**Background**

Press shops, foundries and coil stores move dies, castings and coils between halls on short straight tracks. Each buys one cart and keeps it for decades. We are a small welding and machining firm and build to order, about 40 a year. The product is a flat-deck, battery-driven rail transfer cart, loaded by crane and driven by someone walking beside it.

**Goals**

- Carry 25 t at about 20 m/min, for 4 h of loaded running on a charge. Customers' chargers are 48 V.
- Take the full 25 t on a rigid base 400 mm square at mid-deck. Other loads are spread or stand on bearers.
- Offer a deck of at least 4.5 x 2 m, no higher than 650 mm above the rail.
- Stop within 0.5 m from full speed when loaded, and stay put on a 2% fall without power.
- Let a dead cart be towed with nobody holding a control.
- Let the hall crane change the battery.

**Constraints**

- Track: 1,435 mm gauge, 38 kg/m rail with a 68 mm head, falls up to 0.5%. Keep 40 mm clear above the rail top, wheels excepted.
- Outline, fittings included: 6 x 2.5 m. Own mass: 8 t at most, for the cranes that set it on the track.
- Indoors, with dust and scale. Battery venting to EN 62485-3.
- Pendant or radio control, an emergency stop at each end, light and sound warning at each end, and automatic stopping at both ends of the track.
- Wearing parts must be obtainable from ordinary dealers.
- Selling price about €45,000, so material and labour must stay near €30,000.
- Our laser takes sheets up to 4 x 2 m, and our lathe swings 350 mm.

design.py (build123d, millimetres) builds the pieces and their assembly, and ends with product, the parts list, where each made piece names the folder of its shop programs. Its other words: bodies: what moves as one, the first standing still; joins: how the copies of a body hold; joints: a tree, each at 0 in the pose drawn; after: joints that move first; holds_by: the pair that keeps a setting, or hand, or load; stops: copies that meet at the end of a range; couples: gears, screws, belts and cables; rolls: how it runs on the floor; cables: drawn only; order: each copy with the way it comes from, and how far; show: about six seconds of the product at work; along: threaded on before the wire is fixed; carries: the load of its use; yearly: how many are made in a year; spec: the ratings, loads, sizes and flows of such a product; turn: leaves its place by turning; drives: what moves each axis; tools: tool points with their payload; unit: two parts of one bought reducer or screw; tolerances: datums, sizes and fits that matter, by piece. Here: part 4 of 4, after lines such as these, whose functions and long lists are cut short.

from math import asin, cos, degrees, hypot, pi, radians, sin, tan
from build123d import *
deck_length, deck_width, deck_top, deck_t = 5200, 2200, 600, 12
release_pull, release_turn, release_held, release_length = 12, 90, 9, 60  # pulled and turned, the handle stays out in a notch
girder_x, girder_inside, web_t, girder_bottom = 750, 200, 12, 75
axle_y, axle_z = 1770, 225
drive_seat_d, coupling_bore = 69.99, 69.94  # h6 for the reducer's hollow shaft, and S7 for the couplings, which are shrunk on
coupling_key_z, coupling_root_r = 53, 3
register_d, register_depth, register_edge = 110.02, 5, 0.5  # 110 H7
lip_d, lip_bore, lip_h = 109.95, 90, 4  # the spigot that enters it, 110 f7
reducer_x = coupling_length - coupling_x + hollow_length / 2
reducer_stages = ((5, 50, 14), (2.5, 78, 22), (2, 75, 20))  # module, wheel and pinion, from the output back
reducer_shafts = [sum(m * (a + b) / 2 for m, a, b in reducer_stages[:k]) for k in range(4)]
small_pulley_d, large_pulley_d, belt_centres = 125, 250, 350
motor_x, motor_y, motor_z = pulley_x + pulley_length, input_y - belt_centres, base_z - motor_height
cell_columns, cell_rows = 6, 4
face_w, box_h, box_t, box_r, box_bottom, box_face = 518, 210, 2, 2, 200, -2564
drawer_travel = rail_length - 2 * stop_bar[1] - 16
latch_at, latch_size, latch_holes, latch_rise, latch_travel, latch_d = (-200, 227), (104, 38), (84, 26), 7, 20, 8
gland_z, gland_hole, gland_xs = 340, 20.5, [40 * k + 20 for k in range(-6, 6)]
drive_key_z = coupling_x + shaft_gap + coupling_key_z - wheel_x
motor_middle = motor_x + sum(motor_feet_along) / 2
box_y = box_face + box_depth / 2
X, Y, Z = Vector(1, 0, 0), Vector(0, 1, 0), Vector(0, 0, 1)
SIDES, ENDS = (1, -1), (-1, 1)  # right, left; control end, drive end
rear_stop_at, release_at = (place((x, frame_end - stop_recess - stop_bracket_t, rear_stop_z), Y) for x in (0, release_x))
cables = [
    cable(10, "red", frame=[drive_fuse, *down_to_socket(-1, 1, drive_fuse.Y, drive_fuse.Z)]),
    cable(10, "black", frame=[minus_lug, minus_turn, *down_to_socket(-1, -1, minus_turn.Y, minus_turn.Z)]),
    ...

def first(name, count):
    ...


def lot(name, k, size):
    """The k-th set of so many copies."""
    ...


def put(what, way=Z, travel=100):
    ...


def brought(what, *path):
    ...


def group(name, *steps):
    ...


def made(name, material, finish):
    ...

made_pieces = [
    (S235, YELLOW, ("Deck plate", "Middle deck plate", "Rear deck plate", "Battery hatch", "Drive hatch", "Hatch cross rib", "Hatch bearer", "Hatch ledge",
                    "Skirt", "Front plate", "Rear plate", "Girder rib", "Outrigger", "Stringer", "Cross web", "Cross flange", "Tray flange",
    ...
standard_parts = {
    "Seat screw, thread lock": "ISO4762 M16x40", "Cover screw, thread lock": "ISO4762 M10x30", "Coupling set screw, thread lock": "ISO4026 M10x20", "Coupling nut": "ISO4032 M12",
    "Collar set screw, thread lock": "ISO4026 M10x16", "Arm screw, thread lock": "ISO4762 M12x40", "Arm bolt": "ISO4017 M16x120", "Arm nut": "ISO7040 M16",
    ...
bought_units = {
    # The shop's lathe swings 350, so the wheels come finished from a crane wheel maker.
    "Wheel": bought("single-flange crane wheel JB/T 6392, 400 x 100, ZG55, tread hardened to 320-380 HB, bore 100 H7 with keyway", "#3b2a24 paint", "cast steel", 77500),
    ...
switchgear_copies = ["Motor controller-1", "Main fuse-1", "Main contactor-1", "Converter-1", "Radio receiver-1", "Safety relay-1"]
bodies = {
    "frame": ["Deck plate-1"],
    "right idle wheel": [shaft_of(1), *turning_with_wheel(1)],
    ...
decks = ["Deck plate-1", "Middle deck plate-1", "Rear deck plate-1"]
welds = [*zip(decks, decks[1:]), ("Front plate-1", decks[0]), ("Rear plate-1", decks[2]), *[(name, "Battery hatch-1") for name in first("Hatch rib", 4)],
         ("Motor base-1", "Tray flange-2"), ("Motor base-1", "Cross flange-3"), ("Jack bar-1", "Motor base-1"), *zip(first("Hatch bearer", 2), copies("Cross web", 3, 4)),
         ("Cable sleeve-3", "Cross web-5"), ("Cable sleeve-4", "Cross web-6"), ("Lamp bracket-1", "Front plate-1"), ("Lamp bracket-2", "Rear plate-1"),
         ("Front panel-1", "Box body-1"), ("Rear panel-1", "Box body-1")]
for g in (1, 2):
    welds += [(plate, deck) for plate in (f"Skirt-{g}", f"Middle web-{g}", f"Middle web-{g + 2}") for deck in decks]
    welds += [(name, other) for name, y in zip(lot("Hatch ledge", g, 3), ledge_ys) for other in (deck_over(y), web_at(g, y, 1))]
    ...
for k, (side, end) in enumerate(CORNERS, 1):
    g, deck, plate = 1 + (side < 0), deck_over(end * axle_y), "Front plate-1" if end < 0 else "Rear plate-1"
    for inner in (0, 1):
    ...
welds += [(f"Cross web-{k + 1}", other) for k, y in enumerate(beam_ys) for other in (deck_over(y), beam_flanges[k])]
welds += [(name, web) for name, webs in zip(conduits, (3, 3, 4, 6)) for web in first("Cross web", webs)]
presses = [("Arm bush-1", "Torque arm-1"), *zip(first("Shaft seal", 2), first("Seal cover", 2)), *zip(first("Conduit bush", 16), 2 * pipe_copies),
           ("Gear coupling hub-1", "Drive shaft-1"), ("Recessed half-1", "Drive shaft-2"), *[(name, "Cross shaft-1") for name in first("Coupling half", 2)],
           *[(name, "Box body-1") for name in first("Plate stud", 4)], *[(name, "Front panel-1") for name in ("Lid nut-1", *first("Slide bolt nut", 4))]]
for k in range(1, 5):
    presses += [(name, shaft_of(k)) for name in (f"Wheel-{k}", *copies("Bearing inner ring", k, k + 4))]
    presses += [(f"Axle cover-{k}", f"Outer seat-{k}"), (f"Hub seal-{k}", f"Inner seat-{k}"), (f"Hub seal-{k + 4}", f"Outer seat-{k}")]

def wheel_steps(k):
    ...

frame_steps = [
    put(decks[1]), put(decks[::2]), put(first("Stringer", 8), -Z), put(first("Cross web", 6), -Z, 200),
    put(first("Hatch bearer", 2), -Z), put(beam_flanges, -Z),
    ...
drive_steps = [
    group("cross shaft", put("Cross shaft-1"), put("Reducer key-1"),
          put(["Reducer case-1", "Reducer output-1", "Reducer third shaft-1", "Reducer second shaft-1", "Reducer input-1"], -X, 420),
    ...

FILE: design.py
battery_steps = [
    group("battery", put("Tray pan-1"), put("Tray side-1", X), put("Tray side-2", -X), put("Tray mat-1", Z, 350), put(first("Tray packing", 4), Z, 350),
          *[put([f"Battery cell-{k + 1}" for k in range(cell_columns * cell_rows) if sum(divmod(k, cell_rows)) % 2 == odd], Z, 350) for odd in (0, 1)],
          put(first("Lifting eye", 4)), put(first("Eye screw, thread lock", 4), -Z),
          put([*first("Cell connector", 23), "Cable lug-1", "Battery fuse-1"]), put(first("Terminal bolt, thread lock", 48)),
          put(first("Battery gland", 4), -Z), put(first("Battery gland nut", 4)),
          *[step for k, side in enumerate(SIDES, 1) for step in (put(f"Battery socket-{k}", X * side), put(lot("Socket screw", k, 2), X * side))]),
    put("@battery", Z, 550), put(first("Tray washer", 6), Z, 250), put(first("Tray screw, thread lock", 6), Z, 250),
    *[brought(f"Battery plug-{k}", Y * 40, X * side * 70, Z * 420) for k, side in enumerate(SIDES, 1)],
    group("battery hatch", put("Battery hatch-1"), put(first("Hatch rib", 4), -Z), put(first("Hatch cross rib", 6), -Z, 150)),
    put(["@battery hatch"], Z, 180), put("Drive hatch-1"), put(first("Hatch screw", 8))]
drawer_steps = [
    group("drawer", put("Box body-1"), put(first("Plate stud", 4), -Z),
          group("front panel", put("Front panel-1"), put("Lid nut-1", -Z), put(first("Slide bolt nut", 4), Y)), put("@front panel", -Y),
          put("Rear panel-1", Y),
          *[step for k, side in enumerate(SIDES, 1) for step in (put([f"Drawer slide channel-{k}", f"Drawer slide runner-{k}"], X * side), put(lot("Runner screw, thread lock", k, 3), X * -side))],
          put("Mounting plate-1", Z, 220), put(first("Plate nut", 4), Z, 220),
          put(["Power lamp-1", "Charge meter-1", "Emergency stop button-1", "Pendant socket-1", "Star knob-1", "Earth screw-1"], -Y), put(["Key switch-1", "Key switch knob-1"], -Y),
          put(["Contact block-1", "Key contact block-1", *first("Panel nut", 2), "Meter nut-1", "Knob screw-1", "Earth nut-1"], Y, 60),
          put([*first("Cable gland", len(gland_xs)), "Aerial-1"], Y), put([*first("Gland nut", len(gland_xs)), "Aerial nut-1"], -Y, 30),
          put([*switchgear_copies, *first("Board spacer", 6)], Z, 220), put(first("Switchgear screw", 14), Z, 220),
          put("Relay board-1", Z, 220), put(first("Board screw", 6), Z, 220), put("Box lid-1"), put("Lid screw-1")),
    put("@drawer", -Y, 620), *[brought(lot("Slide shim", k, 6), Z * 40, X * side * 60, Z * -200) for k, side in enumerate(SIDES, 1)],
    *[put(lot("Channel screw, thread lock", k, 3), X * side, 50) for k, side in enumerate(SIDES, 1)],
    put("Stop screw, thread lock-1", -Z, 150), brought(["Slide bolt case-1", "Slide bolt-1"], X * latch_travel, Y * -100), put(first("Slide bolt screw, thread lock", 4), -Y)]
fitting_steps = [
    brought(["Isolator-1", "Isolator knob-1"], Y * 240, Z * -400), put("Charging socket-1", Y, 30), put(first("Shelf screw", 4), -Z, 300), put("Tag plate-1", -Y), put(first("Tag screw", 2), -Y),
    *[put([f"Warning lamp {part}-{k}" for part in ("base", "lens", "dome", "guard")], -Z, 350) for k in (1, 2)], put(first("Lamp screw, thread lock", 6), -Z, 350),
    *[put([f"Limit switch-{k}", f"Limit switch lever-{k}"], -Z, 250) for k in (1, 2)], put(first("Limit switch screw", 8), -X),
    put("Emergency stop button-2", Y), put("Contact block-2", -Y), put(["Brake release guide-1", "Brake release handle-1"], Y), put("Brake release switch-1", -Y),
    *[step for k, end in enumerate(ENDS, 1) for step in (put(f"Flush lamp-{k}", Y * end), put(f"Panel nut-{k + 2}", Y * -end))]]

payload_kg = 25000
ratio = large_pulley_d / small_pulley_d
for _, wheel_teeth, pinion_teeth in reducer_stages:
    ratio *= wheel_teeth / pinion_teeth
motor_rpm, motor_torque, efficiency = 1500, 19.1, 0.85
reducer_joints = ("drive axle", "third shaft", "second shaft", "input shaft")
reducer_copies = ("Reducer output-1", "Reducer third shaft-1", "Reducer second shaft-1", "Reducer input-1")


def hinge(name, at):
    return {"name": name, "type": "hinge", "on": "frame", "moves": name, "at": list(at), "axis": [1, 0, 0]}


product = {
    "name": "Battery rail transfer cart, 25 t",
    "yearly": 40,
    "pieces": {**{k: v for material, finish, names in made_pieces for name in names for k, v in made(name, material, finish).items()},
               **{name: {"bought": size} for name, size in standard_parts.items()}, **bought_units},
    "bodies": bodies,
    "joins": [[*pair, "weld"] for pair in welds] + [[*pair, "press"] for pair in presses] + [["Tray mat-1", "Tray pan-1", "glue"]]
             + [[*pair, "glue"] for pair in zip(first("Tray packing", 4), (*first("Tray side", 2), "Tray pan-1", "Tray pan-1"))]
             + [[name, "Tray mat-1", "rests"] for name in first("Battery cell", 24)],
    "joints": [
        hinge("drive axle", (0, axle_y, axle_z)),
        hinge("right idle wheel", (girder_x, -axle_y, axle_z)),
        hinge("left idle wheel", (-girder_x, -axle_y, axle_z)),
        *[hinge(name, (reducer_x, axle_y - y, axle_z)) for name, y in zip(reducer_joints[1:], reducer_shafts[1:])],
        hinge("rotor", (motor_middle, motor_y, motor_z)),
        {"name": "drawer", "type": "slide", "on": "frame", "moves": "drawer", "at": [0, box_y, box_bottom], "axis": [0, -1, 0], "range": [0, drawer_travel],
         "after": {"bolt": latch_travel}},
        {"name": "bolt", "type": "slide", "on": "drawer", "moves": "bolt", "at": [latch_at[0], box_face - latch_rise, latch_at[1]], "axis": [1, 0, 0], "range": [0, latch_travel]},
        {"name": "release", "type": "turn-slide", "on": "frame", "moves": "release", "at": list(release_at.position), "axis": [0, 1, 0],
         "range": {"slide": [0, release_pull], "turn": [0, release_turn]}, "after": {"release.slide": release_pull},
         "holds_by": ["Brake release handle-1", "Brake release guide-1"]}],
    "stops": [{"joint": "drawer", "at": 0, "between": ["Stop screw, thread lock-1", "Stop bar-2"]}, {"joint": "drawer", "at": drawer_travel, "between": ["Stop screw, thread lock-1", "Stop bar-1"]},
              *[{"joint": "bolt", "at": at, "between": ["Slide bolt-1", "Slide bolt case-1"]} for at in (0, latch_travel)],
              *[{"joint": "release.slide", "at": at, "between": ["Brake release handle-1", "Brake release guide-1"]} for at in (0, release_pull)]],
    "couples": [*[{"follows": reducer_joints[k + 1], "drive": reducer_joints[k], "ratio": -a / b, "between": [reducer_copies[k + 1], reducer_copies[k]], "unit": True}
                  for k, (_, a, b) in enumerate(reducer_stages)],
                {"follows": "rotor", "drive": "input shaft", "between": ["Motor pulley-1", "Reducer pulley-1"], "belt": "Belt-1"}],
    # The motor works the axle through belt and reducer, 95:1. The brake is behind the belt, on the reducer's input: 1900 N m at the axle.
    "drives": [{"joint": "drive axle", "by": ["Motor stator-1", "Motor rotor-1"], "rated": round(motor_torque * ratio * efficiency, -2),
                "peak": round(1.6 * motor_torque * ratio * efficiency, -2), "speed": round(6 * motor_rpm / ratio), "brake": True}],
    "rolls": {"along": [0, 1, 0], "wheels": [["drive axle", "Wheel-3", "Wheel-4"], ["right idle wheel", "Wheel-1"], ["left idle wheel", "Wheel-2"]], "driven_by": "drive axle"},
    "tools": [{"on": "Battery hatch-1", "at": [0, 0, deck_top], "payload_kg": payload_kg}],
    # The load is spread over the deck, or stands on bearers across the stringers.
    "carries": [{"on": [*decks, "Battery hatch-1", "Drive hatch-1"], "newtons": round(payload_kg * 9.81)}],
    "cables": cables,
    # 70 S7 on 70 h6, and 110 f7 in 110 H7, as bands about the drawn sizes; the cross shaft's bar is bought ground
    "tolerances": {**{name: {"features": [{"at": [0, coupling_bore / 2, coupling_key_z], "size": [-0.018, 0.012]}, {"at": [0, d / 2, z], "size": band}]}
                      for name, d, z, band in (("Coupling half", lip_d, -lip_h / 2, [-0.021, 0.014]), ("Recessed half", register_d, register_depth / 2, [-0.02, 0.015]))},
                   **{name: {"features": [{"at": [0, drive_seat_d / 2, z], "size": [-0.009, 0.01]}]} for name, z in (("Drive shaft", drive_key_z), ("Cross shaft", 0))}},
    # The frame is welded and takes its wheels and drive upside down. It is turned over before drawer and fittings go in, and the battery is lowered in last.
    # The directions are those of the upright cart
    "order": [*frame_steps, *[brought(lot("Conduit bush", k, 8), Y * end * 120, Z * -500) for k, end in enumerate(ENDS, 1)],
              *[step for k in range(1, 5) for step in wheel_steps(k)], *drive_steps, *drawer_steps, *fitting_steps, *battery_steps],
    "show": [{"light": True, "seconds": 0.5}, {"move": {"drive axle": 360}, "seconds": 3}, {"move": {"drive axle": 0}, "seconds": 3},
             {"move": {"bolt": latch_travel}, "seconds": 0.4}, {"move": {"drawer": drawer_travel}, "seconds": 1},
             {"move": {"drawer": 0}, "seconds": 0.8}, {"move": {"bolt": 0}, "seconds": 0.3}],
    "spec": {"size": [deck_length, deck_width, deck_top], "grams": 6500000, "volts": 48, "run_hours": 4},
}
